We equip telecom sites that run on -48 V DC from a weak mains supply, with a standby battery beside the rack. We need a 4U, 19-inch DC rectifier power shelf that feeds the loads and keeps the battery charged.

1. Power: 9 kW at -48 V, positive earthed, with any one converter failed. The loads together never exceed this. Many sites start half equipped and are extended later.
2. Mains: single phase, 220 V, full output at that voltage. It swings from 100 to 280 V; reduced output is accepted at the low end. The supply cable is 3 x 16 mm2, 20 mm across, and arrives from the left.
3. Heat: the cabinet can remove 650 W from the shelf. Air goes from front to rear and may warm by 20 K.
4. Battery: two strings, 200 A together. They take over without a gap and are cut off before deep discharge.
5. Loads: at least eight separately protected feeds, four for 100 A and four for 25 A, each replaceable singly.
6. Service: from the front only. A failed converter is changed live, without tools.
7. Rack: EIA-310, 4U, 450 mm opening. From the rack's front face it is 400 mm to the cabinet's rear wall and 100 mm to the closed door. The exhaust air must turn within that depth.
8. Mass: 25 kg at most, fully equipped.
9. Safety: IP20. A 12 mm finger reaches no mains part. At most 0.1 ohm from the earth terminal to any panel.
10. Handling: an 80 N tug on any power cable loosens nothing.
11. Remote watch: a network port and two alarm contacts.
12. Volume and cost: 1,500 a year. Factory cost below 700 euros without the converters; tooling must pay back within two years.
13. Our shop and suppliers: machining, welding, sheet metal work, painting, wiring and electrical test in house; castings, extrusions, mouldings, pressings, plating, circuit boards and switchgear from outside.

**Design reasoning**

**What the brief asks of the copper, the air and the rack**

1. **Six converters of 2 kW.** With one failed, five leave 10 kW against the 9 kW needed. Five installed would leave 8 kW. Four of 3 kW would leave exactly 9 kW, with no margin and a dearer spare. Six give 12 kW, so I size the power path for 12,000 / 48 = 250 A.

2. **Modules of 95.5% efficiency.** Heat is 12,000 / 0.955 - 12,000 = 565 W. Modules of 94% would make 766 W, over the cabinet's 650 W. Mains current is 12,565 / 220 = 57 A, so the inlet has an 85 A terminal and an 80 A breaker. The surge protector is a 385 V type, because 280 V is above the continuous limit of the 275 V type.

3. **Air.** At a rise of 15 K, 565 W needs 565 / (1.2 x 1005 x 0.015) = 31 l/s, or 5.2 l/s a module. Each module has its own 40 mm fan, rated 11 l/s in free air, so air capacity grows with the number of modules.

**Fitting converters and distribution into 4U**

4. **Two rows of bays below, distribution above.** A module is 84 x 42 x 252 mm. Four bays at a pitch of 95 fit across the 442 mm body. Two rows hold six rectifiers, the controller and a signal unit, and end 88.6 mm up. The upper half is left for breakers, busbars and the mains inlet. Breakers at the rear would shorten the copper, but nobody can reach them there.

5. **Ears set back 30 mm.** The rack face meets the ears 32 mm behind the front plates. The body then reaches 318 mm into the cabinet and leaves 82 mm for the exhaust to turn. Ears flush with the front would leave 52 mm. The deepest front part, the mains shroud, stands 85.5 mm ahead of the rack face.

**A steel case under 25 kg**

6. **Galvanised steel, 1.2 mm.** The shelf weighs 21.2 kg. The six largest sheets total about 0.8 m2. At 2 mm they would add 0.8 x 0.8 x 7.85 = 5.0 kg and pass the limit. A low M3 countersunk head is 1.2 mm deep and just sits flush. Threads are drawn collars or clinched nuts, since the flat sheet holds too few turns.

7. **Ears of 2 mm with flush M4 screws.** Over the ears' legs the body is 446 mm wide. Pan heads 3.1 mm high would make it 452 mm, too wide for the rack.

**Changing a converter live**

8. **One backplane instead of wired bays.** Six bays with three mains and two DC conductors each would need 30 wires and hand-placed connectors. An FR4 board, 3.2 mm thick, carries the sockets in fixed places. It hangs in four fingers with 35 mm gaps behind the main air outlets.

9. **Guided, keyed and latched bays.** Channel partitions leave 0.5 mm of play a side. A 4 mm guide pin stands 37 mm above the floor of a rectifier bay and 7 mm in the controller's, so the wrong module is stopped. A sprung tongue reaches 2.5 mm into the partition, 2 mm with the play against it. A thumb releases it.

**Carrying 250 A to feeds that plug in**

10. **Breakers that clip onto bars.** Rail-mounted breakers would need wiring behind the front, out of reach in a rack. Here each breaker slides through its own window, clips onto two 3 mm bars and latches. There are five of 32 A and four of 125 A for loads, and two of 125 A for the battery. A moulded PC cage guides them and holds the bars' edges.

11. **Tinned copper bars, 35 x 3 mm.** That is 105 mm2, or 2.4 A/mm2. At the load bar's M8 hole 78 mm2 remain, or 3.2 A/mm2. Three tabs on each main bar share the current from the backplane, 83 A each.

12. **Battery on the same bus.** It joins through its breakers, a shunt and a latching contactor, both rated 400 A. With the contactor closed there is no gap at mains failure. The controller reads the shunt and opens the contactor before deep discharge.

**Mains behind one screw**

13. **A black PC-ABS shroud** covers terminal, mains breaker and surge cartridge. One captive screw and a hook hold it. The cable is clamped by its sheath on the plate, so a tug does not reach the terminal.

14. **Earth.** A copper bar of 16 x 3 mm joins the return bar to the M6 site terminal. Screws with earthing teeth bond the painted panels. The signal panel has plain screws, which cannot be counted on to cut through paint, so a toothed washer lies between one screw head and a seat free of paint.

**Making 1,500 a year**

- Case panels, decks, front plates and rail bracket: turret-punched and, but for the flat cover and lower deck, folded. Only the rear grille has a punch of its own, a cluster punch. Holes stay clear of bends. Painted pieces have masked threads and earth points.
- Partitions: ten a shelf make 15,000 a year, enough for a progressive die.
- Ears: punched, one bend, one piece for both sides.
- Busbars, signal panel and pull tab: laser-cut; bends have an inside radius of one thickness.
- Breaker cage: moulded, parted at its front face, so the draft makes each cell a funnel.
- Shroud: moulded in one piece; the mould parts at a seam at mid height and has one slide. Its lids are punched from PC sheet.
- Backplane: press-fit sockets and power terminals.
- Bought: modules, controller, signal board with its relays, breakers, contactor, shunt, surge protector, terminal, insulators, fasteners.

**Assembly**

1. Press nuts, studs, standoffs and pins into the sheet parts.
2. Screw the lower partitions to the floor, then add lower deck, upper partitions and upper deck.
3. Fit the front plates with the mains terminal, then breaker cage, alarm board and the rail with its two devices, already wired.
4. Mount contactor, posts, busbars, shunt and sense fuses; bolt the bars down only loosely.
5. Fit the backplane, set it with dummy modules, tighten it and bolt the six taps, then torque the bars' other joints. Connect the remaining wires.
6. Fit cord clamp, shroud, breakers and signal unit, with the toothed washer under its left screw, then rear panel, cover and ears.
7. Test earth continuity and insulation, slide in the modules, test at full load.

**Check against the brief**

1. Power: met by rating, 10 kW with one module failed. Empty places are filled later by plugging in modules and breakers.
2. Mains: missed at the top of the swing. 57 A at 220 V is within the inlet's ratings, but the mains breaker is rated 230/400 V. That allows one pole only 230 V, so it must give way to a breaker rated for at least 280 V on a single pole; its fit above the mains terminal, in the front plate's opening and under the shroud, is to be worked out. The modules' behaviour from 100 to 280 V is to be tested, and so is the new breaker at 280 V. The 20 mm cable enters from the left through a 23 mm notch.
3. Heat: the modules make 565 W by rated efficiency. Bars, breakers, backplane and controller have the other 85 W; the sum is to be tested. The 15 K rise is to be tested; two small outlets in each rectifier bay blow against the backplane and must turn.
4. Battery: met by rating: two breakers of 125 A carry 250 A against 200 A. At 9 kW of load, 3 kW are left for charging, 1 kW with a module failed. Takeover and cut-off are to be tested.
5. Feeds: met, nine: four of 125 A and five of 32 A, each plugged in singly.
6. Service: met for the modules, which unlatch by hand and come out forward, and for the plug-in breakers, surge cartridge and signal unit. Missed for the contactor, sense fuses, mains breaker and backplane: the shelf must be switched off and taken out of the rack to change them. Reaching them from the front needs a new layout, so I ask the buyer whether exchanging the whole shelf, which comes out forward, will do for these four.
7. Rack: met by the shelf itself; the bend of the load cables behind the closed door stays open, as set out under the trade-offs. 482.6 mm over the ears, 177 mm high, 446 mm in the opening of 450, 318 mm of 400 behind and 85.5 mm of 100 ahead of the rack face. The exhaust turns in 82 x 442 mm, or 362 cm2, twice the area of the rear holes.
8. Mass: met, 21.2 kg; about 14 kg with the modules out.
9. Safety: IP20 is met only with every bay and breaker place filled. A half-equipped shelf misses it, as there are no blanking plates. Blanks must be designed for both kinds of opening and shipped in every empty place; they add to the factory cost. How they hold is to be worked out: module faces stand 3 mm apart, too close for a 5.6 mm screw head between them. The finger limit is met at the rear, where holes are 5 mm, but not shown at an empty rectifier socket: a round 12 mm tip dips 3.9 mm into its 9.6 mm mouth, and the contacts start at 4 mm. They must lie deeper or behind a shutter. The 0.1 ohm is to be tested.
10. Cable tug: designed for 100 N, to be tested.
11. Remote watch: met. The network port is on the controller. The signal unit carries two alarm relays; their changeover contacts take six of the eight ways in its port.
12. Cost: not costed. Punched steel, one pressing die and a backplane in place of 30 wires serve it. The 700 euros, and the payback of the die and two moulds within two years, are to be worked out before release.
13. Shop: met. Pressings, mouldings, plating and boards come from outside; sheet work, painting, wiring and test stay in house.

**Trade-offs I accept, and one still open**

- Breaker ratings for the loads add up to 660 A on a bar sized for 250 A. The site must keep to its load limit.
- The mains breaker sits under the shroud and switches the line only. The supply must be isolated upstream before work on the terminal.
- Only 49 mm lie between the breakers' noses and the door for bending load cables. This one stays open: a 25 mm2 cable, 10 mm across and bent at four diameters, takes 50 mm. The breakers need angled wire entries.
- A fault in the backplane takes the whole shelf out of service.

I have not yet put the blanks, the higher-rated mains breaker, the finger-safe sockets or the angled wire entries into the model that follows. I hold back its release for these, for the other open points above, and for the buyer's answer on service.

design.py (build123d, millimetres) builds the pieces and their assembly, and ends with product, the parts list, where each made piece names the folder of its shop programs. Its other words: bodies: what moves as one, the first standing still; joins: how the copies of a body hold; joints: a tree, each at 0 in the pose drawn; after: joints that move first; holds_by: the pair that keeps a setting, or hand, or load; stops: copies that meet at the end of a range; cables: drawn only; order: each copy with the way it comes from, and how far; show: about six seconds of the product at work; stands: false if it is held, hung or bolted down; mounted: what a wall, door or bench holds; comes_out: pulls right out; flexes: a piece that bends as the hinge; yearly: how many are made in a year; spec: the ratings, loads, sizes and flows of such a product; tools: tool points with their payload. Part 1 of 3:

FILE: design.py
"""4U, 19-inch, -48 V rectifier shelf: six rectifier bays, a controller, a signal unit and eleven plug-in breakers."""

from math import asin, cos, degrees, radians, sin, tan

from build123d import *


X, Y, Z = Vector(1, 0, 0), Vector(0, 1, 0), Vector(0, 0, 1)
CUT = Mode.SUBTRACT
FOOT = (Align.CENTER, Align.CENTER, Align.MIN)
HANG = (Align.CENTER, Align.CENTER, Align.MAX)


def at(points, normal):
    """Places on a face, their z along its outward normal."""
    return [Plane(point, z_dir=normal).location for point in points]


# Case. Its panels and the busbars share one origin: the middle of the lower front edge.
WIDTH, DEPTH, HEIGHT = 442, 350, 177
SHEET, THIN = 1.2, 1  # every bend has an inside radius of one thickness
BEND = 2 * SHEET
LIP, SILL = 14, 26  # flanges
SIDE, INSIDE, TOP = WIDTH / 2, WIDTH / 2 - SHEET, HEIGHT - SHEET
LIP_SCREW = 8.5  # from a flange's back to its screws
SEAM_X, SEAM = -88, 0.5  # between the AC and DC plates
M3_CLEAR, M4_CLEAR, M5_CLEAR, M6_CLEAR, M8_CLEAR = 3.4, 4.6, 5.5, 6.6, 9
SUNK_HEAD = {3: 5.4, 4: 7.5}  # low heads, for thin sheet
SUNK_HOLE = {3: 3.7, 4: M4_CLEAR}
CLINCH = {4: (5.4, 7.9, 2), 5: (6.4, 8.7, 2), 6: (8.7, 11, 4)}  # shank, body, height
HEX = {5: (8, 3.5, 4.7), 6: (10, 4, 5.2), 8: (13, 5.3, 6.8)}  # flats, head, nut
WASHER = {5: (11, 5.3, 1.2), 6: (14, 6.4, 1.5), 8: (18, 8.4, 2)}  # conical, pressed flat: outside, bore, thickness
STANDOFF_D, BOARD_STANDOFF_D = 4.2, 5.4  # barrels: the wider one seats the sockets' ears round their oversize holes
VENT_D, VENT_PITCH, VENT_COUNT, VENT_Z = 5, (6.5, 5.6), (60, 14), 11  # rear grille

# Ears, to EIA-310: 4U panel 482.6 x 177, holes 465.1 +- 1.6 by 101.6 apart
RACK_WIDTH, RACK_HOLES, RACK_RISE = 482.6, 465.1, 101.6
EAR_T, EAR_Y, EAR_LEG, EAR_SLOT, EAR_R = 2, 30, 28, (8.5, 7), 3
EAR_SCREW_Y, EAR_SCREW_Z = 18, (-67.5, -22.5, 22.5, 67.5)

# Bays
BAY_PITCH, BAY_H, PARTITION_W, PARTITION_L = 95, 42.5, 10, 254
BAY_X = [BAY_PITCH * (k - 1.5) for k in range(4)]
PARTITION_X = [BAY_PITCH * (k - 2) for k in range(5)]
ROW_Z = [SHEET, SHEET + BAY_H + SHEET]
DECK_Z = ROW_Z[1] + BAY_H + SHEET  # top of the upper deck
RECTIFIER_BAYS = [(x, ROW_Z[0]) for x in BAY_X] + [(x, ROW_Z[1]) for x in BAY_X[2:]]
SIGNAL_BAY, CONTROLLER_BAY = (BAY_X[0], ROW_Z[1]), (BAY_X[1], ROW_Z[1])
BAYS, SIGNAL_Z = RECTIFIER_BAYS + [CONTROLLER_BAY], ROW_Z[1] + BAY_H / 2
FIX_X, FIX_Y = 0.5, (20, 236)  # collars in a partition's flanges
TIE_X, TIE_Y, ROOF_Y = 1, (8, 248), (14, 242)  # the top flange ends short of the screws in the bottom one, to pass the driver
WALL_Y = 256  # rear wall of the bays
AIR_X, AIR_SLOT, AIR_PITCH = 23, (8.2, 33.6), 9.6  # four slots behind each rectifier, too narrow for a finger
SMALL_AIR_X, SMALL_AIR = -30.5, (21, 7.5)  # and one above and below its socket: 40% of its face in all
SOCKET_X, SOCKET_Z, SOCKET = -20, 22, (44, 16, 14)
SOCKET_PLAY, PIN_PLAY = 0.8, 0.6  # a side; the sprung contacts follow the plug
SOCKET_EARS, SOCKET_EAR_T = [(7.5, s * 14.5) for s in (-1, 1)], 4  # brass bushes in them bear the screws' pressure between board and standoffs
DC_PINS, DC_HOLE = [(x, z) for x in (16, 7.5) for z in (-2.75, 2.75)], 2.8  # two for each pole
AC_PINS, AC_HOLE = [(-10, 0), (-18, 4.5), (-18, -4.5)], 2  # earth, L, N
PIN_D, PIN_L, PIN_X = 4, 20, -3.5  # guide pin
RECTIFIER_KEY, CONTROLLER_KEY = 37, 7  # the pin's height keys each bay: the wrong module meets it with a closed face

# Plug-in modules
MODULE_W, MODULE_L, MODULE_H = 84, 252, 42
FACE_W, FACE_T, BEZEL_L = 92, 2, 16
PLUG = (36, 14, 8)
RISE = (BAY_H - MODULE_H) / 2  # pin and socket stand in the middle of a module's play
HANDLE_X, HANDLE_Y, HANDLE_Z, HANDLE = -4, -15.5, 20, (80, 8, 12)
LEDGE = 15  # pull lips of the controller and the signal unit
PULL_X, PULL_Z, PULL_OUT = (-105, -90.5), (60, 76), 8  # bright tab on the signal panel
KNOB = (18, -FACE_T, 24)  # pull knob of the controller
JACK_X, JACK_Z, JACK = 32, 16, (16, 17, 14)  # its network port
LEAF_X, LEAF_T, LEAF_Z, LEAF_ROOT, LEAF_SWING = 41.5, 0.8, (28, 36), 46, 5.5  # latch: a sprung tongue
BARB_X, BARB_Y = 45, (6, 16)

# Boards
STANDOFF_L = 10
BOARD_Y, BOARD_T, BOARD_Z = WALL_Y + STANDOFF_L + SOCKET_EAR_T, 3.2, (3, 83, 172)  # backplane: fingers hang from a band
FINGER_X, BAND_RIGHT = (-54, 6), 180  # the air passes between the fingers
BOARD_HOLES = [(x + SOCKET_X + dx, z + SOCKET_Z + dz) for x, z in BAYS for dx, dz in SOCKET_EARS]
BOARD_HOLE = 3.7  # for M3: the backplane is set by dummy modules before it is screwed tight
BUSH_W, BUSH_H, BUSH_SLEEVE, BUSH_PROUD = 18, 6, 11, 3  # press-fit terminals; their sleeves keep the bolts' pressure off the laminate
MAINS_POSTS = [(-160, 110 + 25 * k) for k in range(3)]  # earth, N, L
HEADER_X, HEADER_Z = (-132, -113, -95), 114  # signal unit, alarms, battery
SIGNAL_PLUG = (20, 13)
SIGNAL_BOARD, SIGNAL_HOLES, SMALL_BOARD_T = (72, 36), (-31, 31), 1.6
SIGNAL_PORT, SIGNAL_PORT_Z = (35, 15), -6  # passes a plug of 8 ways at 3.81
PORT_HEADER, RELAY, RELAYS = (31.9, 7.3, 9.2), (16, 10, 8), [(-19, 9), (0, 9)]  # on the signal board: the plug's header in front, the relays behind
ALARM_X, ALARM_W, ALARM_HOLES, ALARM_PLUG = (-112, 206), 17, [(-91, 87), (201, 87)], (-106, 83)  # strip that the breakers' trip contacts meet
ALARM_Z = DECK_Z - SHEET + STANDOFF_L

# Breakers: 1U plug-in units that slide into a cage, clip onto two bars and latch singly
NARROW, WIDE = 19, 28
NARROW_X = [-73.5 + NARROW * k for k in range(5)]
WIDE_X = [40.5 + WIDE * k for k in range(6)]  # the last two are the battery's
PLACES = [(x, NARROW) for x in NARROW_X] + [(x, WIDE) for x in WIDE_X]
BREAKER_Z, BREAKER_FACE, BREAKER_NOSE, NOSE_H = (94, 132), -11, -18.5, 15
BREAKER_REAR, CLIP_Y, CLIP_W, CLIP_T = 90, 76, 12, 0.8  # the clips stay 2 short of the bars' edges
CLIP_POCKET = 7.6  # room for a clip's jaws to spread and follow the bar
TAIL_STEP, TAIL_PLAY = 1.6, 0.2  # a side: behind the plate a breaker is narrower than its nose
WINDOW_Z = (BREAKER_Z[0] - TAIL_PLAY, BREAKER_Z[1] + TAIL_PLAY)
TOGGLE_Y, TOGGLE_Z, TOGGLE_R, TOGGLE_L, TOGGLE_W, THROW = -7, 105.5, 5, 11, 8, 50
PAD_Y, PAD_H, CATCH_W = (-8, -3), 4.5, 8  # the latch's pad, on top of the nose
CATCH_Y, CATCH_Z, CATCH_H, CATCH_ROOT, CATCH_SWING = (1.5, 11.5), 131, 3.5, 40, 5  # its barb and leaf
CAGE_REAR, CAGE_WALL, CAGE_FIX_X, CAGE_FIX_Z = 84, 2, (-64, 54.5, 166.5), 137.5

# Busbars and what they carry, for six rectifiers: 250 A
BAR_W, BAR_T, BLADE_Y = 35, 3, 78
BAR_HOLE, POST_HOLE = 7.5, 6.6  # for M6 and M5: a bar is set against the backplane before it is bolted down
LOW_POST, HIGH_POST, INSULATOR_FLATS, SPACER_FLATS = 20, 35, 17, 10
RETURN_Z, LIVE_Z = DECK_Z + LOW_POST, DECK_Z + HIGH_POST
CLIP_Z = [z + BAR_T / 2 for z in (RETURN_Z, LIVE_Z)]
RETURN_X, LIVE_X = 20, 70  # the stems that run back to the backplane
TAP_Y, TAP_W, TAP_LEG, TAP_BOLT = BOARD_Y - BUSH_H, 25, 26, 17  # three tabs on each bar, one for two rectifiers
RETURN_TAPS = [(x + AIR_X, RETURN_Z + BAR_T - TAP_BOLT) for x in BAY_X[1:]]
LIVE_TAPS = [(x + sum(FINGER_X) / 2, LIVE_Z + TAP_BOLT) for x in BAY_X[1:]]
BLADE_X = (NARROW_X[0] - NARROW / 2, WIDE_X[-1] + WIDE / 2)
SPLIT_X, SPLIT = WIDE_X[4] - WIDE / 2, CLIP_W + 2  # load bar to the left, battery bar to the right; no clip spans the gap
POST_X, POST_Y, LUG = (-70, 157, 182), (104, 128), 12
CONTACTOR_X, CONTACTOR_Y, CONTACTOR, CONTACTOR_POLES, CONTACTOR_FEET = 95, 195, (90, 50), 50, 64
RETURN_POSTS = [(POST_X[0], POST_Y[0]), (POST_X[2], POST_Y[0])]
LIVE_POSTS = [(POST_X[0], POST_Y[1]), (LIVE_X, POST_Y[1])]
BATTERY_POSTS = [(POST_X[1], POST_Y[1]), (POST_X[1], CONTACTOR_Y)]
SHUNT_ENDS = [(POST_X[2], POST_Y[1]), (POST_X[2], CONTACTOR_Y)]
POLES = [(CONTACTOR_X + s * CONTACTOR_POLES / 2, CONTACTOR_Y) for s in (-1, 1)]
SHUNT_AT, SHUNT_W, SHUNT_H, FOOT_T = Vector(POST_X[2], (POST_Y[1] + CONTACTOR_Y) / 2, LIVE_Z + BAR_T), 25, 8, 2.5
SENSE_HOLES = [(-7, -20), (-7, 20), (7, -20)]  # in the shunt: two sense leads and the controller's feed from the battery
FUSE_D, FUSE_L, FUSE_RING_T = 7, 32, 0.8
FUSES = [Pos(SHUNT_AT) * Pos(*spot, SHUNT_H) * Rot(0, 0, turn) for spot, turn in zip(SENSE_HOLES, (180, 180, 90))]

# Mains inlet, 57 A. With one screw undone, the shroud unhooks and bares the terminals, the breaker and the surge cartridge.
SHROUD_X, SHROUD_Z = -126, 131  # its right side and its middle
SHROUD_W, SHROUD_STEP, SHROUD_DEEP, SHROUD_SHALLOW, SHROUD_H = 58, 32, 53, 34, 75
SHROUD_WALL, LID_T, BOSS_IN, SHROUD_ROOM = 2.2, 1.5, 2.5, 27
DRAFT = 0.5  # the walls lean in from the seam
SHROUD_OUTLINE = [(0, 0), (-SHROUD_W, 0), (-SHROUD_W, -SHROUD_SHALLOW), (-SHROUD_STEP, -SHROUD_SHALLOW),
                  (-SHROUD_STEP, -SHROUD_DEEP), (0, -SHROUD_DEEP)]
LID_HOLES = [(x + BOSS_IN * (1 if x else -1), y + BOSS_IN) for x, y in SHROUD_OUTLINE[2:]]
SHROUD_FOOT, SHROUD_FOOT_T, RETAINER = 11, 3.5, (6, 3, 0.6)  # a foot with a captive screw on the left
SHROUD_FIX = -SHROUD_W - SHROUD_FOOT / 2
HOOK, HOOK_Y, HOOK_Z, HOOK_PLAY = 2.5, (1.5, 3.5), (-13, -3), 0.2  # and a hook behind the plate on the right
TERMINAL, TERMINAL_SIZE, TERMINAL_NECK = Vector(-142, 0, 113), (19, 25, 36), (17, 24, 34)  # outside and inside the plate
TERMINAL_POLES, TERMINAL_ENTRY = (-12, 0, 12), 13  # earth, N, L: wires enter from the left, screws face forward
TERMINAL_FIX, TERMINAL_FLANGE = [(-13.5, 6 * s) for s in (-1, 1)], 3
CORD, CORD_D, CORD_NOTCH = Vector(-193, 0, 116), 19, 23  # clamp for the supply cable, 3 x 16 mm2 and 20 across
CORD_BAND_T, CORD_BAND_W, CORD_FIX = 1.5, 12, 18
RAIL, RAIL_L, RAIL_FIX = Vector(-154, 69, 141), 60, 44  # it stands upright
BRACKET_W, BRACKET_T, BRACKET_FOOT, BRACKET_FIX = 46, 2, 24, 30
DEVICE_Z, DEVICE_W, DEVICE_L, DEVICE_H, DEVICE_NOSE = 150, 17.5, 81, 50, (45, 72)  # two devices on their sides
SURGE, MAINS_BREAKER = (Vector(RAIL.X, RAIL.Y, DEVICE_Z + s * DEVICE_W / 2) for s in (-1, 1))
MAINS_PIVOT, CARTRIDGE_Y = -Y * (DEVICE_NOSE[1] - 4), (-30, -80)

# Earthing and harness
# A copper bar joins the return bar to the site's earth terminal. Painted panels are bonded by toothed screws in bare, zinc-coated seats.
EARTH, TOOTHED = Vector(-206.5, 0, 99), (11, 6.4, 0.7)
SIGNAL_TOOTHED = (6, 3.2, 0.4)  # bonds the signal panel, under one of its plain screws
EARTH_W, EARTH_ARM_W, EARTH_Z, EARTH_LAP = 18, 16, RETURN_Z + BAR_T, -95
LUG_T, LUG_L, LUG_TUBE = 2, 24, 7.5
EARTH_LUGS = [Pos(x, POST_Y[0], EARTH_Z + BAR_T) * Rot(0, 0, turn) for x, turn in ((-120, -90), (-160, 90), (-195, -90))]  # inlet, backplane, surge protector
BOARD_LUGS = [Pos(x, TAP_Y, z) * Rot(90, 0, 0) * Rot(0, 0, 180) for x, z in MAINS_POSTS]
SURGE_LUG = BOARD_LUGS[1] * Pos(0, 0, LUG_T) * Rot(0, 0, 180)  # the protector's neutral lies on the supply's, and points the other way
HARNESS_X, HARNESS_Y, HARNESS_D = (125, -45), 246, 4
BAND_T, BAND_W, BAND_FIX, BAND_GAP = 1.2, 10, 10, 0.2  # P-clips
GROMMET, GROMMET_HOLE = Vector(-110, 225, DECK_Z), 8

# Fasteners, each on the face that its head meets; apart from those of cover and lid
COVER_EDGE, COVER_FRONT = SIDE - 6, 6.5
COVER_SIDES = at([(s * COVER_EDGE, y, HEIGHT) for s in (-1, 1) for y in (COVER_FRONT, 161, 314)], Z)
COVER_AC = at([(-100.5, COVER_FRONT, HEIGHT)], Z)
COVER_DC = at([(x, COVER_FRONT, HEIGHT) for x in (-70, 132)], Z)


def side_screws(side, spots):
    return at([(side * SIDE, y, z) for y, z in spots], side * X)


AC_SIDE, DC_SIDE = (side_screws(s, [(LIP_SCREW, 110), (LIP_SCREW, 155)]) for s in (-1, 1))
DECK_SIDES = [p for s in (-1, 1) for p in side_screws(s, [(y, DECK_Z - SHEET + LIP_SCREW) for y in (75, 235)])]
REAR_SCREWS = [p for s in (-1, 1) for p in side_screws(s, [(DEPTH - LIP_SCREW, z) for z in (25, 152)])]
REAR_SCREWS += at([(0, DEPTH - LIP_SCREW, 0)], -Z)
WALL_SCREWS = at([(x + AIR_X, WALL_Y + LIP_SCREW, 0) for x in BAY_X[:3]], -Z)
FLOOR_SCREWS = at([(x + FIX_X, y, 0) for x in PARTITION_X for y in FIX_Y], -Z)
SILL_SCREWS = at([(x + FIX_X, FIX_Y[0], DECK_Z + SHEET) for x in PARTITION_X], Z)
DECK_SCREWS = at([(x + FIX_X, FIX_Y[1], DECK_Z) for x in PARTITION_X], Z)
MIDDLE_SCREWS = at([(x + FIX_X, y, ROW_Z[1]) for x in PARTITION_X for y in FIX_Y], Z)
TIE_SCREWS = at([(x + TIE_X, y, ROW_Z[1] + THIN) for x in PARTITION_X for y in TIE_Y], Z)
EAR_NUTS = [p for s in (-1, 1) for p in side_screws(s, [(EAR_Y + EAR_SCREW_Y, HEIGHT / 2 + z) for z in EAR_SCREW_Z])]
CAGE_SCREWS = at([(x, 0, CAGE_FIX_Z) for x in CAGE_FIX_X], -Y)
SIGNAL_SCREWS = at([(x + FIX_X, -SHEET * k, SIGNAL_Z) for k, x in enumerate(PARTITION_X[:2], 1)], -Y)  # the second holds the tab too
TERMINAL_SCREWS = at([TERMINAL + (x, -TERMINAL_FLANGE, z) for x, z in TERMINAL_FIX], -Y)
SHROUD_SCREW = at([(SHROUD_X + SHROUD_FIX, -SHROUD_FOOT_T, SHROUD_Z + SHROUD_FOOT / 2)], -Y)
CORD_NUT, EARTH_TERMINAL = at([CORD - Z * CORD_FIX], -Y), at([EARTH], -Y)
RAIL_SCREWS = at([RAIL + (0, -1, s * RAIL_FIX / 2) for s in (-1, 1)], -Y)
BRACKET_SCREWS = at([(RAIL.X + s * BRACKET_FIX / 2, RAIL.Y + BRACKET_FOOT / 2, DECK_Z + BRACKET_T) for s in (-1, 1)], Z)
LID_SCREWS = [p for s in (1, -1) for p in at([(SHROUD_X + x, y, SHROUD_Z + s * (SHROUD_H / 2 + LID_T)) for x, y in LID_HOLES], s * Z)]
BOARD_STANDOFFS = at([(x, WALL_Y, z) for x, z in BOARD_HOLES], Y)
SIGNAL_STANDOFFS = at([(SIGNAL_BAY[0] + x, -SHEET, SIGNAL_Z) for x in SIGNAL_HOLES], Y)
ALARM_STANDOFFS = at([(x, y, DECK_Z - SHEET) for x, y in ALARM_HOLES], Z)
GUIDE_PINS = at([(x + PIN_X, WALL_Y, z + (CONTROLLER_KEY if (x, z) == CONTROLLER_BAY else RECTIFIER_KEY)) for x, z in BAYS], -Y)
POST_STUDS = at([(x, y, DECK_Z) for x, y in RETURN_POSTS + LIVE_POSTS + BATTERY_POSTS], Z)  # M5, the largest that clinches in this sheet
CONTACTOR_STUDS = at([(CONTACTOR_X, CONTACTOR_Y + s * CONTACTOR_FEET / 2, DECK_Z) for s in (-1, 1)], Z)
CLIP_STUDS = at([(x, HARNESS_Y - BAND_FIX, DECK_Z) for x in HARNESS_X], Z)
DECK_STUDS = CONTACTOR_STUDS + CLIP_STUDS
TAP_NUTS = at([(x, TAP_Y - BAR_T, z) for x, z in RETURN_TAPS + LIVE_TAPS], -Y)
TAP_BOLTS = at([(x, BOARD_Y + BOARD_T + BUSH_PROUD, z) for x, z in RETURN_TAPS + LIVE_TAPS], Y)
LAP_NUT, LAP_BOLT = at([(EARTH_LAP, POST_Y[0], RETURN_Z)], -Z), at([(EARTH_LAP, POST_Y[0], EARTH_Z + BAR_T)], Z)
POST_BOLTS = at([(*p, RETURN_Z + BAR_T) for p in RETURN_POSTS] + [(*p, LIVE_Z + BAR_T) for p in LIVE_POSTS + BATTERY_POSTS], Z)
POLE_BOLTS = at([(*p, LIVE_Z + BAR_T) for p in POLES], Z)
SHUNT_BOLTS = at([(*p, LIVE_Z + BAR_T + SHUNT_H) for p in SHUNT_ENDS], Z)


# Features, for use inside a BuildPart
def lifted(places, by):
    return [place * Pos(0, 0, by) for place in places]


def about(middle, size):
    return middle - size / 2, middle + size / 2


def brick(x, y, z, mode=Mode.ADD):
    """A box between two values on each axis."""
    with Locations((min(x), min(y), min(z))):
        Box(*(abs(b - a) for a, b in (x, y, z)), align=Align.MIN, mode=mode)


def flange(start, end, out, up, leg, t=SHEET):
    """A square bend and its leg. start and end lie on the sharp outer corner; out points off the base, up along the leg."""
    with BuildSketch(Plane(start, x_dir=out, z_dir=out.cross(up))) as section:
        with Locations((-2 * t, 2 * t)):
            Circle(2 * t)
            Circle(t, mode=CUT)
            Rectangle(2 * t, 2 * t, align=(Align.MIN, Align.MAX), mode=Mode.INTERSECT)
        with Locations((-t, 2 * t)):
            Rectangle(t, leg - 2 * t, align=Align.MIN)
    run = Vector(end) - Vector(start)
    extrude(section.sketch, amount=run.length, dir=run)


def holes(places, d, depth=SHEET):
    with Locations(places):
        Cylinder(d / 2, depth, align=HANG, mode=CUT)


def countersinks(places, m=3, t=SHEET):
    holes(places, SUNK_HOLE[m], t)
    with Locations(places):
        Cone(m / 2, SUNK_HEAD[m] / 2, (SUNK_HEAD[m] - m) / 2, align=HANG, mode=CUT)


def collars(places, under=SHEET, t=SHEET):
    """Drawn collars, tapped M3, in a sheet that lies so far under the screw heads."""
    depth = t + 1.1
    with Locations(lifted(places, -under)):
        Cylinder((3 + t) / 2, depth, align=HANG)
    holes(lifted(places, -under), 3, depth)

def air_slots():
    """For a BuildSketch: the outlets of a rectifier, and those of its bay in line with them."""
    with Locations((AIR_X, SOCKET_Z)), GridLocations(AIR_PITCH, 0, 4, 1):
        Rectangle(*AIR_SLOT)
    with Locations((SMALL_AIR_X, SOCKET_Z)), GridLocations(0, AIR_SLOT[1] - SMALL_AIR[1], 1, 2):
        Rectangle(*SMALL_AIR)


# Sheet metal
def make_chassis():
    with BuildPart() as chassis:
        brick((BEND - SIDE, SIDE - BEND), (0, DEPTH), (0, SHEET))
        for s in (-1, 1):
            x = s * SIDE
            flange((x, BEND, 0), (x, DEPTH, 0), s * X, Z, TOP - BEND)
            flange((x, BEND, TOP), (x, DEPTH - LIP - 1, TOP), Z, -s * X, LIP)
            flange((x, 0, 4), (x, 0, DECK_Z), -Y, -s * X, SIDE - PARTITION_X[-1] - PARTITION_W / 2 - SEAM)  # closes the side of the bays
        collars(COVER_SIDES)
        countersinks(AC_SIDE + DC_SIDE + DECK_SIDES + REAR_SCREWS + WALL_SCREWS + FLOOR_SCREWS)
        holes(EAR_NUTS, CLINCH[4][0])
    return chassis.part

def make_cover():
    with BuildPart() as cover:
        brick((-SIDE, SIDE), (0, DEPTH), (TOP, HEIGHT))
        fillet(cover.edges().filter_by(Axis.Z).group_by(Axis.Y)[0], BEND)
        countersinks(COVER_SIDES + COVER_AC + COVER_DC)
    return cover.part


def vent_centres():
    (across, up), (columns, rows) = VENT_PITCH, VENT_COUNT
    return [((i + j % 2 / 2 - (columns - 0.5) / 2) * across, VENT_Z + j * up, 0) for j in range(rows) for i in range(columns)]


def make_rear_panel():
    edge, low, high = INSIDE - BEND, SHEET + BEND, TOP - BEND
    rim = Wire.make_polygon([(-edge, low), (edge, low), (edge, high), (-edge, high)])
    grille = Face(rim, [Wire.make_circle(VENT_D / 2, Plane(centre)) for centre in vent_centres()])
    with BuildPart() as panel:
        for s in (-1, 1):
            flange((s * INSIDE, DEPTH, low), (s * INSIDE, DEPTH, high), s * X, -Y, LIP)
        for z, out in ((SHEET, -Z), (TOP, Z)):
            flange((-edge, DEPTH, z), (edge, DEPTH, z), out, -Y, LIP)
        collars(REAR_SCREWS)
        extrude(Plane.XZ.offset(-DEPTH) * grille, amount=SHEET, dir=-Y)
    return panel.part


def make_ear():
    """Origin: where its face meets the chassis side, at half height. The left ear is the same, upside down."""
    reach, ends = RACK_WIDTH / 2 - SIDE, about(0, HEIGHT)
    with BuildPart() as ear:
        brick((2 * EAR_T, reach), (0, EAR_T), ends)
        fillet(ear.edges().filter_by(Axis.Y).group_by(Axis.X)[-1], EAR_R)
        flange((0, 0, ends[0]), (0, 0, ends[1]), -X, Y, EAR_LEG, EAR_T)
        with BuildSketch(Plane.XZ):
            with Locations((RACK_HOLES / 2 - SIDE, 0)), GridLocations(0, RACK_RISE, 1, 2):
                SlotOverall(*EAR_SLOT)
        extrude(amount=-EAR_T, mode=CUT)
        countersinks(at([(EAR_T, EAR_SCREW_Y, z) for z in EAR_SCREW_Z], X), 4, EAR_T)
    return ear.part


def make_partition():
    """A channel between two bays. Its flanges guide the module on its right, its web holds the latch of the one on its left."""
    web, bend = -PARTITION_W / 2, 2 * THIN
    with BuildPart() as partition:
        brick((web, web + THIN), (bend, PARTITION_L), (bend, BAY_H - bend))
        flange((web, 0, bend), (web, 0, BAY_H - bend), -Y, X, PARTITION_W, THIN)
        collars(at([(FIX_X, 0, BAY_H / 2)], -Y), 0, THIN)
        for z, out, (start, end) in ((0, -Z, (bend, PARTITION_L)), (BAY_H, Z, ROOF_Y)):
            flange((web, start, z), (web, end, z), out, X, PARTITION_W, THIN)
            collars(at([(FIX_X, y, z) for y in FIX_Y], out), 0, THIN)
        holes(at([(TIE_X, y, 0) for y in TIE_Y], -Z), M3_CLEAR, THIN)
        brick((web, web + THIN), (BARB_Y[0] - 0.4, BARB_Y[1]), (LEAF_Z[0] - 0.5, LEAF_Z[1] + 1), CUT)  # latch seat
    return partition.part


def make_lower_deck():
    with BuildPart() as deck:
        brick(about(0, 4 * BAY_PITCH + PARTITION_W), (0, PARTITION_L), (ROW_Z[1] - SHEET, ROW_Z[1]))
        countersinks(MIDDLE_SCREWS)
        collars(TIE_SCREWS, THIN)
    return deck.part


def make_upper_deck():
    """The roof of the bays, folded down into their rear wall."""
    edge, under, back = INSIDE - BEND, DECK_Z - SHEET, WALL_Y + SHEET
    with BuildPart() as deck:
        brick((-edge, edge), (SHEET + SEAM, back - BEND), (under, DECK_Z))
        flange((-edge, back, DECK_Z), (edge, back, DECK_Z), Y, -Z, DECK_Z - SHEET - BEND)
        flange((-edge, WALL_Y, SHEET), (edge, WALL_Y, SHEET), -Z, Y, LIP)
        for s in (-1, 1):
            flange((s * INSIDE, SILL + 1, under), (s * INSIDE, PARTITION_L, under), s * X, Z, LIP)
        with BuildSketch(Plane.XZ.offset(-back)):
            with Locations([(x + SOCKET_X, z + SOCKET_Z) for x, z in BAYS]):
                Rectangle(SOCKET[0] + 2, SOCKET[2] + 1)
            with Locations(RECTIFIER_BAYS):
                air_slots()
        extrude(amount=SHEET, mode=CUT)
        collars(DECK_SIDES + WALL_SCREWS)
        collars(BRACKET_SCREWS, BRACKET_T)
        countersinks(DECK_SCREWS)
        holes(lifted(SILL_SCREWS, -SHEET), M3_CLEAR)
        holes(lifted(BOARD_STANDOFFS, SHEET), BOARD_STANDOFF_D)
        holes(lifted(ALARM_STANDOFFS, SHEET), STANDOFF_D)
        holes(GUIDE_PINS, PIN_D)
        holes(POST_STUDS, 5)
        holes(DECK_STUDS, 4)
        holes([Pos(GROMMET)], GROMMET_HOLE)
    return deck.part


def front_plate(side, inner):
    """A face with flanges to the chassis side, the cover and the deck; inner is the x where it ends."""
    outer, low, high = side * (INSIDE - BEND), DECK_Z + BEND, TOP - BEND
    brick((inner, outer), (0, SHEET), (low, high))
    flange((side * INSIDE, 0, low), (side * INSIDE, 0, high), side * X, Y, LIP)
    flange((inner, 0, TOP), (side * (SIDE - LIP - SEAM), 0, TOP), Z, Y, LIP)
    flange((inner, 0, DECK_Z), (outer, 0, DECK_Z), -Z, Y, SILL)


def make_ac_plate():
    end = SEAM_X - SEAM / 2
    with BuildPart() as plate:
        front_plate(-1, end - BEND)
        flange((end, 0, DECK_Z + BEND), (end, 0, TOP - BEND), X, Y, LIP)
        brick(about(TERMINAL.X, TERMINAL_NECK[0] + 0.4), (0, SHEET), about(TERMINAL.Z, TERMINAL_NECK[2] + 0.4), CUT)
        brick(about(RAIL.X, DEVICE_NOSE[0] + 0.6), (0, SHEET), about(DEVICE_Z, 2 * DEVICE_W + 0.6), CUT)
        slot = SHROUD_X - SHROUD_WALL - HOOK - 2 * HOOK_PLAY, SHROUD_X + HOOK_PLAY / 2
        brick(slot, (0, SHEET), about(SHROUD_Z + sum(HOOK_Z) / 2, HOOK_Z[1] - HOOK_Z[0] + 2 * HOOK_PLAY), CUT)
        collars(COVER_AC + AC_SIDE)
        collars(TERMINAL_SCREWS, TERMINAL_FLANGE)
        collars(SHROUD_SCREW, SHROUD_FOOT_T)
        countersinks(SILL_SCREWS[:2])
        holes(CORD_NUT, CLINCH[5][0])
        holes(EARTH_TERMINAL, M6_CLEAR)
    return plate.part


def cell_width(pitch):
    return pitch - 2 * (TAIL_STEP - TAIL_PLAY)


def make_dc_plate():
    with BuildPart() as plate:
        front_plate(1, SEAM_X + SEAM / 2)
        for x, pitch in PLACES:
            brick(about(x, cell_width(pitch)), (0, SHEET), WINDOW_Z, CUT)
        collars(COVER_DC + DC_SIDE)
        countersinks(SILL_SCREWS[2:])
        holes(CAGE_SCREWS, M3_CLEAR)
    return plate.part


def make_rail_bracket():
    left, right = about(RAIL.X, BRACKET_W)
    with BuildPart() as bracket:
        brick((left, right), (RAIL.Y, RAIL.Y + BRACKET_T), (DECK_Z + 2 * BRACKET_T, RAIL.Z + RAIL_L / 2))
        flange((left, RAIL.Y, DECK_Z), (right, RAIL.Y, DECK_Z), -Z, Y, BRACKET_FOOT, BRACKET_T)
        collars(RAIL_SCREWS, 1, BRACKET_T)
        holes(BRACKET_SCREWS, M3_CLEAR, BRACKET_T)
    return bracket.part


def make_signal_panel():
    x, z = SIGNAL_BAY
    across = about(x + FIX_X / 2, BAY_PITCH + PARTITION_W - 1)
    with BuildPart() as panel:
        brick(across, (-SHEET, 0), (z + BEND, z + MODULE_H))
        flange((across[0], 0, z), (across[1], 0, z), -Z, -Y, LEDGE)
        fillet(panel.edges().filter_by(Axis.Z).group_by(Axis.Y)[0], 3)
        brick(about(x, SIGNAL_PORT[0]), (-SHEET, 0), about(SIGNAL_Z + SIGNAL_PORT_Z, SIGNAL_PORT[1]), CUT)
        holes(SIGNAL_SCREWS, M3_CLEAR, 2 * SHEET)
        holes(lifted(SIGNAL_STANDOFFS, SHEET), STANDOFF_D)
    return panel.part


def make_pull_tab():
    with BuildPart() as tab:
        brick(PULL_X, (-2 * SHEET, -SHEET), (PULL_Z[0], PULL_Z[1] - BEND))
        flange(*[(x, -SHEET, PULL_Z[1]) for x in PULL_X], Z, -Y, PULL_OUT)
        fillet(tab.edges().filter_by(Axis.Z).group_by(Axis.Y)[0], 1.5)
        holes(SIGNAL_SCREWS[1:], M3_CLEAR)
    return tab.part


# Busbars
def stem_and_tabs(stem_x, z, taps, up):
    """A stem from the blade back to a spine, whose three tabs are folded to the backplane's terminals."""
    level, root = (z, z + BAR_T), TAP_Y - 2 * BAR_T
    brick(about(stem_x, BAR_W), (BLADE_Y, root), level)
    brick((taps[0][0] - TAP_W / 2, taps[-1][0] + TAP_W / 2), (root - TAP_W, root), level)
    fillet([e for e in edges().filter_by(Axis.Z) if e.center().Y < root - 1], BAR_T)
    for x, _ in taps:
        flange(*[(side, TAP_Y, level[up == -Z]) for side in about(x, TAP_W)], Y, up, TAP_LEG, BAR_T)
    holes(at([(x, TAP_Y, z) for x, z in taps], Y), CLINCH[6][0], BAR_T)


def make_return_bar():
    with BuildPart() as bar:
        level = (RETURN_Z, RETURN_Z + BAR_T)
        brick(BLADE_X, (BLADE_Y, BLADE_Y + BAR_W), level)
        brick((EARTH_LAP - EARTH_W / 2, BLADE_X[0]), about(POST_Y[0], EARTH_W), level)
        stem_and_tabs(RETURN_X, RETURN_Z, RETURN_TAPS, -Z)
        holes(POST_BOLTS[:2], POST_HOLE, BAR_T)
        holes(LAP_NUT, CLINCH[6][0], BAR_T)
    return bar.part


def make_load_bar():
    with BuildPart() as bar:
        level = (LIVE_Z, LIVE_Z + BAR_T)
        brick((BLADE_X[0], SPLIT_X - SPLIT / 2), (BLADE_Y, BLADE_Y + BAR_W), level)
        brick((BLADE_X[0], POST_X[0] + LUG), (BLADE_Y, POST_Y[1] + LUG), level)
        stem_and_tabs(LIVE_X, LIVE_Z, LIVE_TAPS, Z)
        holes(POST_BOLTS[2:4], POST_HOLE, BAR_T)
        holes(POLE_BOLTS[:1], M8_CLEAR, BAR_T)
    return bar.part


def flat_bar(x, y, post, joints):
    with BuildPart() as bar:
        brick(x, y, (LIVE_Z, LIVE_Z + BAR_T))
        fillet(bar.edges().filter_by(Axis.Z), BAR_T)
        holes(at([(*post, LIVE_Z + BAR_T)], Z), POST_HOLE, BAR_T)
        holes(at([(*p, LIVE_Z + BAR_T) for p in joints], Z), M8_CLEAR, BAR_T)
    return bar.part


def make_battery_bar():
    return flat_bar((SPLIT_X + SPLIT / 2, BLADE_X[1]), (BLADE_Y, POST_Y[1] + BAR_W / 2), BATTERY_POSTS[0], SHUNT_ENDS[:1])


def make_shunt_link():
    return flat_bar((POLES[1][0] - LUG, BLADE_X[1]), about(CONTACTOR_Y, BAR_W), BATTERY_POSTS[1], [POLES[1], SHUNT_ENDS[1]])


def make_earth_bar():
    level, across, rear = (EARTH_Z, EARTH_Z + BAR_T), about(EARTH.X, EARTH_ARM_W), about(POST_Y[0], EARTH_W)
    with BuildPart() as bar:
        brick(across, (SHEET + 2 * BAR_T, rear[1]), level)
        brick((across[0], EARTH_LAP + EARTH_W / 2), rear, level)
        fillet([e for e in bar.edges().filter_by(Axis.Z) if e.center().Y > BLADE_Y], BAR_T)
        flange(*[(x, SHEET, level[1]) for x in across], -Y, -Z, level[1] - DECK_Z - BEND, BAR_T)
        holes(lifted(EARTH_TERMINAL, -SHEET) + EARTH_LUGS, 6, BAR_T)
        holes(LAP_BOLT, BAR_HOLE, BAR_T)
    return bar.part


# Boards
def make_backplane():  # the holes of its small parts are left out
    left = BAY_X[0] + FINGER_X[0]
    with BuildPart() as board:
        with BuildSketch() as outline:
            with Locations((left, BOARD_Z[1])):
                Rectangle(BAND_RIGHT - left, BOARD_Z[2] - BOARD_Z[1], align=Align.MIN)
            with Locations([(x + FINGER_X[0], BOARD_Z[0]) for x in BAY_X]):
                Rectangle(FINGER_X[1] - FINGER_X[0], BOARD_Z[1] - BOARD_Z[0], align=Align.MIN)
            fillet(outline.vertices(), 2)
            with Locations(BOARD_HOLES):
                Circle(BOARD_HOLE / 2, mode=CUT)
            with Locations(RETURN_TAPS + LIVE_TAPS + MAINS_POSTS):
                Circle(BUSH_SLEEVE / 2, mode=CUT)
            with Locations([(x + SOCKET_X, z + SOCKET_Z) for x, z in BAYS]), Locations(DC_PINS):
                Circle(DC_HOLE / 2, mode=CUT)
            with Locations([(x + SOCKET_X, z + SOCKET_Z) for x, z in RECTIFIER_BAYS]), Locations(AC_PINS):
                Circle(AC_HOLE / 2, mode=CUT)
        extrude(amount=BOARD_T)
    return board.part


def small_board(middle, size, screws):
    with BuildPart() as board:
        with BuildSketch():
            with Locations(middle):
                RectangleRounded(*size, 2)
            with Locations(screws):
                Circle(1.6, mode=CUT)
        extrude(amount=SMALL_BOARD_T)
    return board.part


def make_signal_board():
    """Bought with its relays and its header, which reaches into the panel's port."""
    bare, (wide, high, out) = small_board((0, 0), SIGNAL_BOARD, [(x, 0) for x in SIGNAL_HOLES]), PORT_HEADER
    with BuildPart() as board:
        add(bare)
        for x, y in RELAYS:
            brick(about(x, RELAY[0]), about(y, RELAY[1]), (SMALL_BOARD_T, SMALL_BOARD_T + RELAY[2]))
        brick(about(0, wide), about(SIGNAL_PORT_Z, high), (-out, 0))
        brick(about(0, wide - 2), about(SIGNAL_PORT_Z, high - 2), (-out, -2), CUT)  # its pins are left out
    return board.part


def make_alarm_board():
    return small_board((sum(ALARM_X) / 2, BLADE_Y + ALARM_W / 2), (ALARM_X[1] - ALARM_X[0], ALARM_W), ALARM_HOLES)

# Mouldings
CAGE_FRONT, CAGE_L = Plane.XZ.offset(-SHEET), CAGE_REAR - SHEET
CAGE_FLARE = 2 * CAGE_L * tan(radians(DRAFT))  # the draft makes each cell a funnel


def cage_cores():
    """The room in the cage: a cell for each breaker and a blind one between the rows, the barbs' notches, the screw holes."""
    left, right = NARROW_X[-1] + NARROW / 2, WIDE_X[0] - WIDE / 2
    with BuildPart() as cores:
        with BuildSketch(CAGE_FRONT):
            for x, pitch in PLACES + [((left + right) / 2, right - left)]:
                with Locations((x, sum(WINDOW_Z) / 2)):
                    Rectangle(cell_width(pitch) + CAGE_FLARE, WINDOW_Z[1] - WINDOW_Z[0] + CAGE_FLARE)
        extrude(amount=-CAGE_L, taper=DRAFT)
        with BuildSketch(CAGE_FRONT), Locations([(x, WINDOW_Z[1] + 1) for x, _ in PLACES]):
            Rectangle(CATCH_W + 1.5, 6)
        extrude(amount=-CATCH_Y[1], taper=2)
        with Locations(lifted(CAGE_SCREWS, -SHEET)):
            Cone(1.1, 1.2, 9.5, align=HANG)
    return cores.part

def make_breaker_cage():
    """Its cells guide each breaker to the bars, and its slots hold the bars' edges in line with them."""
    left, right = about(sum(BLADE_X) / 2, cell_width(BLADE_X[1] - BLADE_X[0]) + 2 * CAGE_WALL + CAGE_FLARE)
    slots = [(left - 1, right + 1, ALARM_Z + SMALL_BOARD_T / 2, SMALL_BOARD_T), (left - 1, right + 1, CLIP_Z[0], BAR_T),
             (left - 1, SPLIT_X - SPLIT / 2, CLIP_Z[1], BAR_T), (SPLIT_X + SPLIT / 2, right + 1, CLIP_Z[1], BAR_T)]  # a wall stays between load and battery
    with BuildPart() as cage:
        with BuildSketch(CAGE_FRONT), Locations(((left + right) / 2, sum(WINDOW_Z) / 2)):
            RectangleRounded(right - left, WINDOW_Z[1] - WINDOW_Z[0] + 2 * CAGE_WALL + CAGE_FLARE, 2)
        extrude(amount=-CAGE_L, taper=DRAFT)
        with BuildSketch(CAGE_FRONT), Locations([(x, CAGE_FIX_Z - 3) for x in CAGE_FIX_X]):
            SlotCenterToCenter(6, 6.4, rotation=90)
        extrude(amount=-11.5, taper=1)
        add(cage_cores(), mode=CUT)
        with BuildSketch(Plane.XZ.offset(-CAGE_REAR)):
            for start, end, z, t in slots:
                with Locations(((start + end) / 2, z)):
                    Rectangle(end - start, t + 0.6)
        extrude(amount=CAGE_REAR - BLADE_Y + 1, taper=1, mode=CUT)
    return cage.part


def shroud_cores():
    """The notch that passes the cable in its sheath, and the hole of the captive screw."""
    with BuildPart() as cores:
        with BuildSketch(Plane.YZ.offset(-SHROUD_W)), Locations((0, CORD.Z - SHROUD_Z)):
            Trapezoid(CORD_NOTCH, CORD_NOTCH, 89, align=(Align.CENTER, Align.MIN), rotation=90)
        extrude(amount=SHROUD_WALL + 1, both=True)
        with Locations(at([(SHROUD_FIX, 0, SHROUD_FOOT / 2)], Y)):
            Cylinder(M3_CLEAR / 2, SHROUD_FOOT_T + 1, align=HANG)
            Cylinder(RETAINER[0] / 2 + 0.5, 2 * RETAINER[2], align=HANG)
    return cores.part


def make_shroud():
    """A hood with a rib at its seam. Origin: the right rear corner, at the seam."""
    half = SHROUD_H / 2
    with BuildPart() as shroud:
        with BuildSketch() as plan:
            Polygon(*[(x, y or 10) for x, y in SHROUD_OUTLINE], align=None)  # runs on behind the plate, and is trimmed
        extrude(amount=half, taper=DRAFT)
        with BuildSketch(Plane.XY.offset(SHROUD_WALL / 2)):
            offset(plan.sketch, -SHROUD_WALL, kind=Kind.INTERSECTION)
        extrude(amount=half, taper=-DRAFT, mode=CUT)
        with BuildSketch():
            offset(plan.sketch, 0.5, kind=Kind.INTERSECTION)  # bead along the seam
        extrude(amount=0.6)
        with BuildSketch(), Locations(LID_HOLES):
            Circle(BOSS_IN - 0.1)
        extrude(amount=half, taper=DRAFT)
        with Locations([(x, y, half) for x, y in LID_HOLES]):
            Cone(0.8, 0.92, 10, align=HANG, mode=CUT)
        brick((SHROUD_WALL - SHROUD_W, -SHROUD_WALL), (-SHROUD_ROOM, 0), (0, SHROUD_WALL / 2), CUT)
        mirror(about=Plane.XY)
        with BuildSketch(), Locations((SHROUD_FIX, 0)):
            Rectangle(SHROUD_FOOT + 1, 2 * SHROUD_FOOT_T + 0.1)
        extrude(amount=SHROUD_FOOT, taper=DRAFT)
        add(shroud_cores(), mode=CUT)
        split(bisect_by=Plane.XZ)
        brick((HOOK_PLAY - SHROUD_WALL, -HOOK_PLAY), (0, HOOK_Y[1]), HOOK_Z)
        brick((-HOOK_PLAY, HOOK), HOOK_Y, HOOK_Z)
    return shroud.part


def make_shroud_lid():
    with BuildPart() as lid:
        with BuildSketch() as plan:
            Polygon(*SHROUD_OUTLINE, align=None)
            fillet(plan.vertices(), 0.8)
            with Locations(LID_HOLES):
                Circle(1.2, mode=CUT)
        extrude(amount=LID_T)
    return lid.part


# Bought modules. Origin: the middle of the bay's lower front edge.
def latch_pocket():
    """Room for the tongue to swing; the two sides of the slot in the face stop it."""
    inner, high = LEAF_X - LEAF_T, (LEAF_Z[0] - 0.1, LEAF_Z[1] + 0.1)
    pressed = inner - (LEAF_ROOT + FACE_T) * tan(radians(LEAF_SWING))
    brick((pressed, LEAF_X), (-FACE_T, 0), high, CUT)
    brick((pressed, MODULE_W / 2), (0, LEAF_ROOT), high, CUT)
    brick((inner, MODULE_W / 2), (LEAF_ROOT, LEAF_ROOT + 6), high, CUT)


def module_case(key, vented):
    with BuildPart() as case:
        brick(about(0, MODULE_W), (BEZEL_L, MODULE_L), (0, MODULE_H))
        chamfer(case.edges().group_by(Axis.Y)[-1], 2)  # leads it into the bay
        if vented:  # the way of the air; board and fan are left out
            brick((1 - MODULE_W / 2, LEAF_X - 6), (BEZEL_L, MODULE_L - 20), (1, MODULE_H - 1), CUT)
            brick(about(0, MODULE_W - 2), (LEAF_ROOT + 10, MODULE_L - 20), (1, MODULE_H - 1), CUT)
            with BuildSketch(Plane.XZ.offset(-MODULE_L)):
                air_slots()
            extrude(amount=20, mode=CUT)
        brick(about(SOCKET_X, PLUG[0]), (MODULE_L, MODULE_L + PLUG[1]), about(SOCKET_Z - RISE, PLUG[2]))
        chamfer(case.edges().group_by(Axis.Y)[-1], 1.5)
        with Locations(at([(PIN_X, MODULE_L, key - RISE)], Y)):
            CounterSinkHole(PIN_D / 2 + PIN_PLAY, PIN_D / 2 + PIN_PLAY + 1, PIN_L - 2, 90)
        latch_pocket()
    return case.part


def make_rectifier():
    return module_case(RECTIFIER_KEY, True)


def make_controller():
    return module_case(CONTROLLER_KEY, False)


def make_rectifier_front():
    with BuildPart() as front:
        brick(about(0, MODULE_W), (0, BEZEL_L), (0, MODULE_H))
        brick(about(0, FACE_W), (-FACE_T, 0), (0, MODULE_H))  # the face stops on the partitions
        with BuildSketch(Plane.XZ.offset(FACE_T)):
            with Locations((-3, MODULE_H / 2)), GridLocations(5.5, 19, 14, 2):
                Rectangle(4.3, 17)  # grille
        extrude(amount=-FACE_T - BEZEL_L, mode=CUT)
        with BuildSketch(Plane.XY.offset(HANDLE_Z)), Locations((HANDLE_X, HANDLE_Y)):
            Ellipse(HANDLE[0] / 2, HANDLE[1] / 2)
            with GridLocations(HANDLE[0] - 16, 0, 2, 1):
                Rectangle(8, -HANDLE_Y - FACE_T, align=(Align.CENTER, Align.MIN))
        extrude(amount=HANDLE[2] / 2, both=True)
        latch_pocket()
        holes(at([(LEAF_X, -FACE_T, z) for z in (6, 12, 18)], -Y), 3, 0.5)  # lamps
    return front.part


def make_controller_front():
    with BuildPart() as front:
        brick(about(0, MODULE_W), (0, BEZEL_L), (0, MODULE_H))
        brick((-MODULE_W / 2, FACE_W / 2), (-FACE_T, 0), (0, MODULE_H))
        brick((-MODULE_W / 2, FACE_W / 2), (-LEDGE, 0), (0, 4))
        fillet(front.edges().filter_by(Axis.Z).group_by(Axis.Y)[0], 3)
        brick((-36, 4), (-FACE_T, -1), (18, 38), CUT)  # display
        with Locations(at([(x, -FACE_T, 11) for x in (-31, -21, -11, -1)], -Y)):
            Cylinder(3, 1, align=FOOT)  # keys
        brick(about(JACK_X, JACK[0]), (-FACE_T, JACK[1] - FACE_T), about(JACK_Z, JACK[2]), CUT)
        latch_pocket()
    return front.part


def make_latch():
    """A leaf with a ramp that leads it in, a square catch and a press pad."""
    inner, catch, pad = LEAF_X - LEAF_T, BARB_Y[0], -FACE_T - 5
    with BuildPart() as leaf:
        with BuildSketch(Plane.XY.offset(LEAF_Z[0])):
            Polygon((LEAF_X, pad), (LEAF_X, catch), (BARB_X, catch), (BARB_X, catch + 1), (LEAF_X, BARB_Y[1]), (LEAF_X, LEAF_ROOT + 6),
                    (inner, LEAF_ROOT + 6), (inner, BARB_Y[1]), (BARB_X - LEAF_T, catch + LEAF_T), (inner, catch + LEAF_T),
                    (inner, pad + LEAF_T), (inner - 4, pad + LEAF_T), (inner - 4, pad), align=None)
        extrude(amount=LEAF_Z[1] - LEAF_Z[0])
    return leaf.part


def make_jack():
    """RJ45 to IEC 60603-7: 11.9 x 6.8, with latch slots of 6.3 and 4.06. Origin: the middle of its face."""
    with BuildPart() as jack:
        brick(about(0, JACK[0]), (0, JACK[1]), about(0, JACK[2]))
        brick(about(0, 11.9), (0, 9), (-1.8, 5), CUT)
        brick(about(0, 6.3), (0, 11.2), (-3.4, 5), CUT)
        brick(about(0, 4.06), (0, 2.4), (-5.4, -3.4), CUT)
        brick(about(0, 6.3), (2.4, 11.2), (-5.4, -3.4), CUT)
    return jack.part


def make_knob():
    with BuildPart() as knob:
        Cylinder(2, 7, align=FOOT)
        with Locations((0, 0, 7)):
            Cylinder(4, 5, align=FOOT)
        fillet(knob.edges().sort_by(Axis.Z)[-1], 1.5)
    return knob.part


def make_socket(mains):
    """Origin: the middle of the face on the board."""
    with BuildPart() as socket:  # only its power pins are drawn, and plain
        brick(about(0, SOCKET[0]), (-SOCKET[1], 0), about(0, SOCKET[2]))
        brick(about(0, PLUG[0] + 2 * SOCKET_PLAY), (-SOCKET[1], -2), about(0, PLUG[2] + 2 * SOCKET_PLAY), CUT)
        chamfer(socket.faces().sort_by(Axis.Y)[0].inner_wires()[0].edges(), 1.5)
        for s, (x, z) in zip((-1, 1), SOCKET_EARS):
            brick(about(0, PLUG[0] - 4), (-10, -7), (s * PLUG[2] / 2 - RISE, s * SOCKET[2] / 2))  # sprung contacts as the plug holds them
            brick(about(x, 8), (-SOCKET_EAR_T, 0), (s * SOCKET[2] / 2, z + s * 4))
        holes(at([(x, 0, z) for x, z in SOCKET_EARS], Y), BOARD_HOLE, SOCKET_EAR_T)
        for pins, hole in ((DC_PINS, DC_HOLE), (AC_PINS, AC_HOLE))[:1 + mains]:
            with Locations(at([(x, 0, z) for x, z in pins], Y)):
                Cylinder(hole / 2 + 0.05, BOARD_T, align=FOOT)
    return socket.part


def make_bush(bore):
    """A terminal block that stands on the board, with a sleeve through it."""
    with BuildPart() as bush:
        Box(BUSH_W, BUSH_W, BUSH_H, align=FOOT)
        Cylinder(BUSH_SLEEVE / 2 + 0.05, BOARD_T + BUSH_PROUD, align=HANG)
        Hole(bore / 2)
    return bush.part


def make_guide_pin():
    with BuildPart() as pin:
        Cylinder(PIN_D / 2, PIN_L, align=FOOT)
        chamfer(pin.edges().sort_by(Axis.Z)[-1], 1.5)
        Cylinder(PIN_D / 2 + 1, 1.5, align=FOOT)
        Cylinder(PIN_D / 2 + 0.05, SHEET, align=HANG)  # knurled shank; the shoulder holds the pin square to the wall
    return pin.part


# Bought switchgear
def lever(angle):
    with Locations(Rot(0, 0, 180 + angle)):
        Rectangle(TOGGLE_L, 3.5, align=(Align.MIN, Align.CENTER))


def toggle_slot(plane):
    with BuildSketch(plane) as slot:
        lever(-THROW / 2)
        lever(THROW / 2)
        make_hull()
        Circle(TOGGLE_R + 0.1)
    extrude(slot.sketch, amount=TOGGLE_W / 2 + 0.1, both=True, mode=CUT)


def breaker(width):
    """Its x is about its middle; y and z are the product's."""
    across, top, trip = about(0, width - 0.1), BREAKER_Z[1], ALARM_Z + SMALL_BOARD_T / 2
    with BuildPart() as body:
        brick(about(0, width - 2 * TAIL_STEP), (0, BREAKER_REAR), BREAKER_Z)
        chamfer(body.edges().group_by(Axis.Y)[-1], 1.5)
        brick(across, (BREAKER_FACE, 0), BREAKER_Z)  # its shoulders stop on the plate
        brick(across, (BREAKER_NOSE, 0), (top - NOSE_H, top))
        chamfer(body.edges().group_by(Axis.Y)[0].filter_by(Axis.Z), 0.8)
        holes(at([(x, BREAKER_NOSE + 3, top) for x in across], Z), 3, NOSE_H)  # flutes between neighbours
        holes(at([(s * width / 5, BREAKER_NOSE, top - NOSE_H / 2) for s in (-1, 1)], -Y), width / 3.2, 9)  # wire entries
        for z, t in ((CLIP_Z[0], BAR_T), (CLIP_Z[1], BAR_T), (trip, SMALL_BOARD_T)):  # flared slots for the bars and the alarm board
            side = [(CLIP_Y, t / 2 + 0.5), (BREAKER_REAR - 2.5, t / 2 + 0.5), (BREAKER_REAR, t / 2 + 1.5)]
            with BuildSketch(Plane.YZ):
                Polygon(*[(y, z - h) for y, h in side], *[(y, z + h) for y, h in side[::-1]], align=None)
            extrude(amount=width, both=True, mode=CUT)
        for s, z in zip((-1, 1), CLIP_Z):
            brick(about(0, CLIP_W), (CLIP_Y - CLIP_T, BREAKER_REAR), about(z, CLIP_POCKET), CUT)
            with Locations((0, BLADE_Y + 5, trip + s * (SMALL_BOARD_T / 2 + 1.2))):
                Cylinder(1.2, 4, rotation=(0, 90, 0))  # sprung trip contacts as the board holds them
        leaf, under = about(0, CATCH_W + 0.2), CATCH_Z - LEAF_T
        pressed = under - (CATCH_ROOT - PAD_Y[1] + LEAF_T) * sin(radians(CATCH_SWING))
        brick(leaf, (PAD_Y[0] - 1, CATCH_ROOT), (pressed, top), CUT)  # room for the latch; its floor and a bridge stop it
        brick(leaf, (CATCH_ROOT, CATCH_ROOT + 6), (under, CATCH_Z), CUT)
        brick(leaf, (PAD_Y[1] + 0.5, 0), (CATCH_Z, top))
        toggle_slot(Plane((0, TOGGLE_Y, TOGGLE_Z), x_dir=Y, z_dir=X))
    return body.part


def make_breaker_latch():
    """A leaf with a press pad, and a square catch behind the plate with a ramp that leads it in."""
    under, pad, barb, (catch, ramp), end = CATCH_Z - LEAF_T, CATCH_Z + PAD_H, CATCH_Z + CATCH_H, CATCH_Y, CATCH_ROOT + 6
    with BuildPart() as leaf:
        with BuildSketch(Plane.YZ):
            Polygon((PAD_Y[0], pad), (PAD_Y[0], pad - LEAF_T), (PAD_Y[1] - LEAF_T, pad - LEAF_T), (PAD_Y[1] - LEAF_T, under), (catch + LEAF_T, under),
                    (catch + LEAF_T, barb - LEAF_T), (ramp, under), (end, under), (end, CATCH_Z), (ramp, CATCH_Z), (catch + 1, barb), (catch, barb),
                    (catch, CATCH_Z), (PAD_Y[1], CATCH_Z), (PAD_Y[1], pad), align=None)
        extrude(amount=CATCH_W / 2, both=True)
    return leaf.part


def make_narrow_breaker():
    return breaker(NARROW)


def make_wide_breaker():
    return breaker(WIDE)
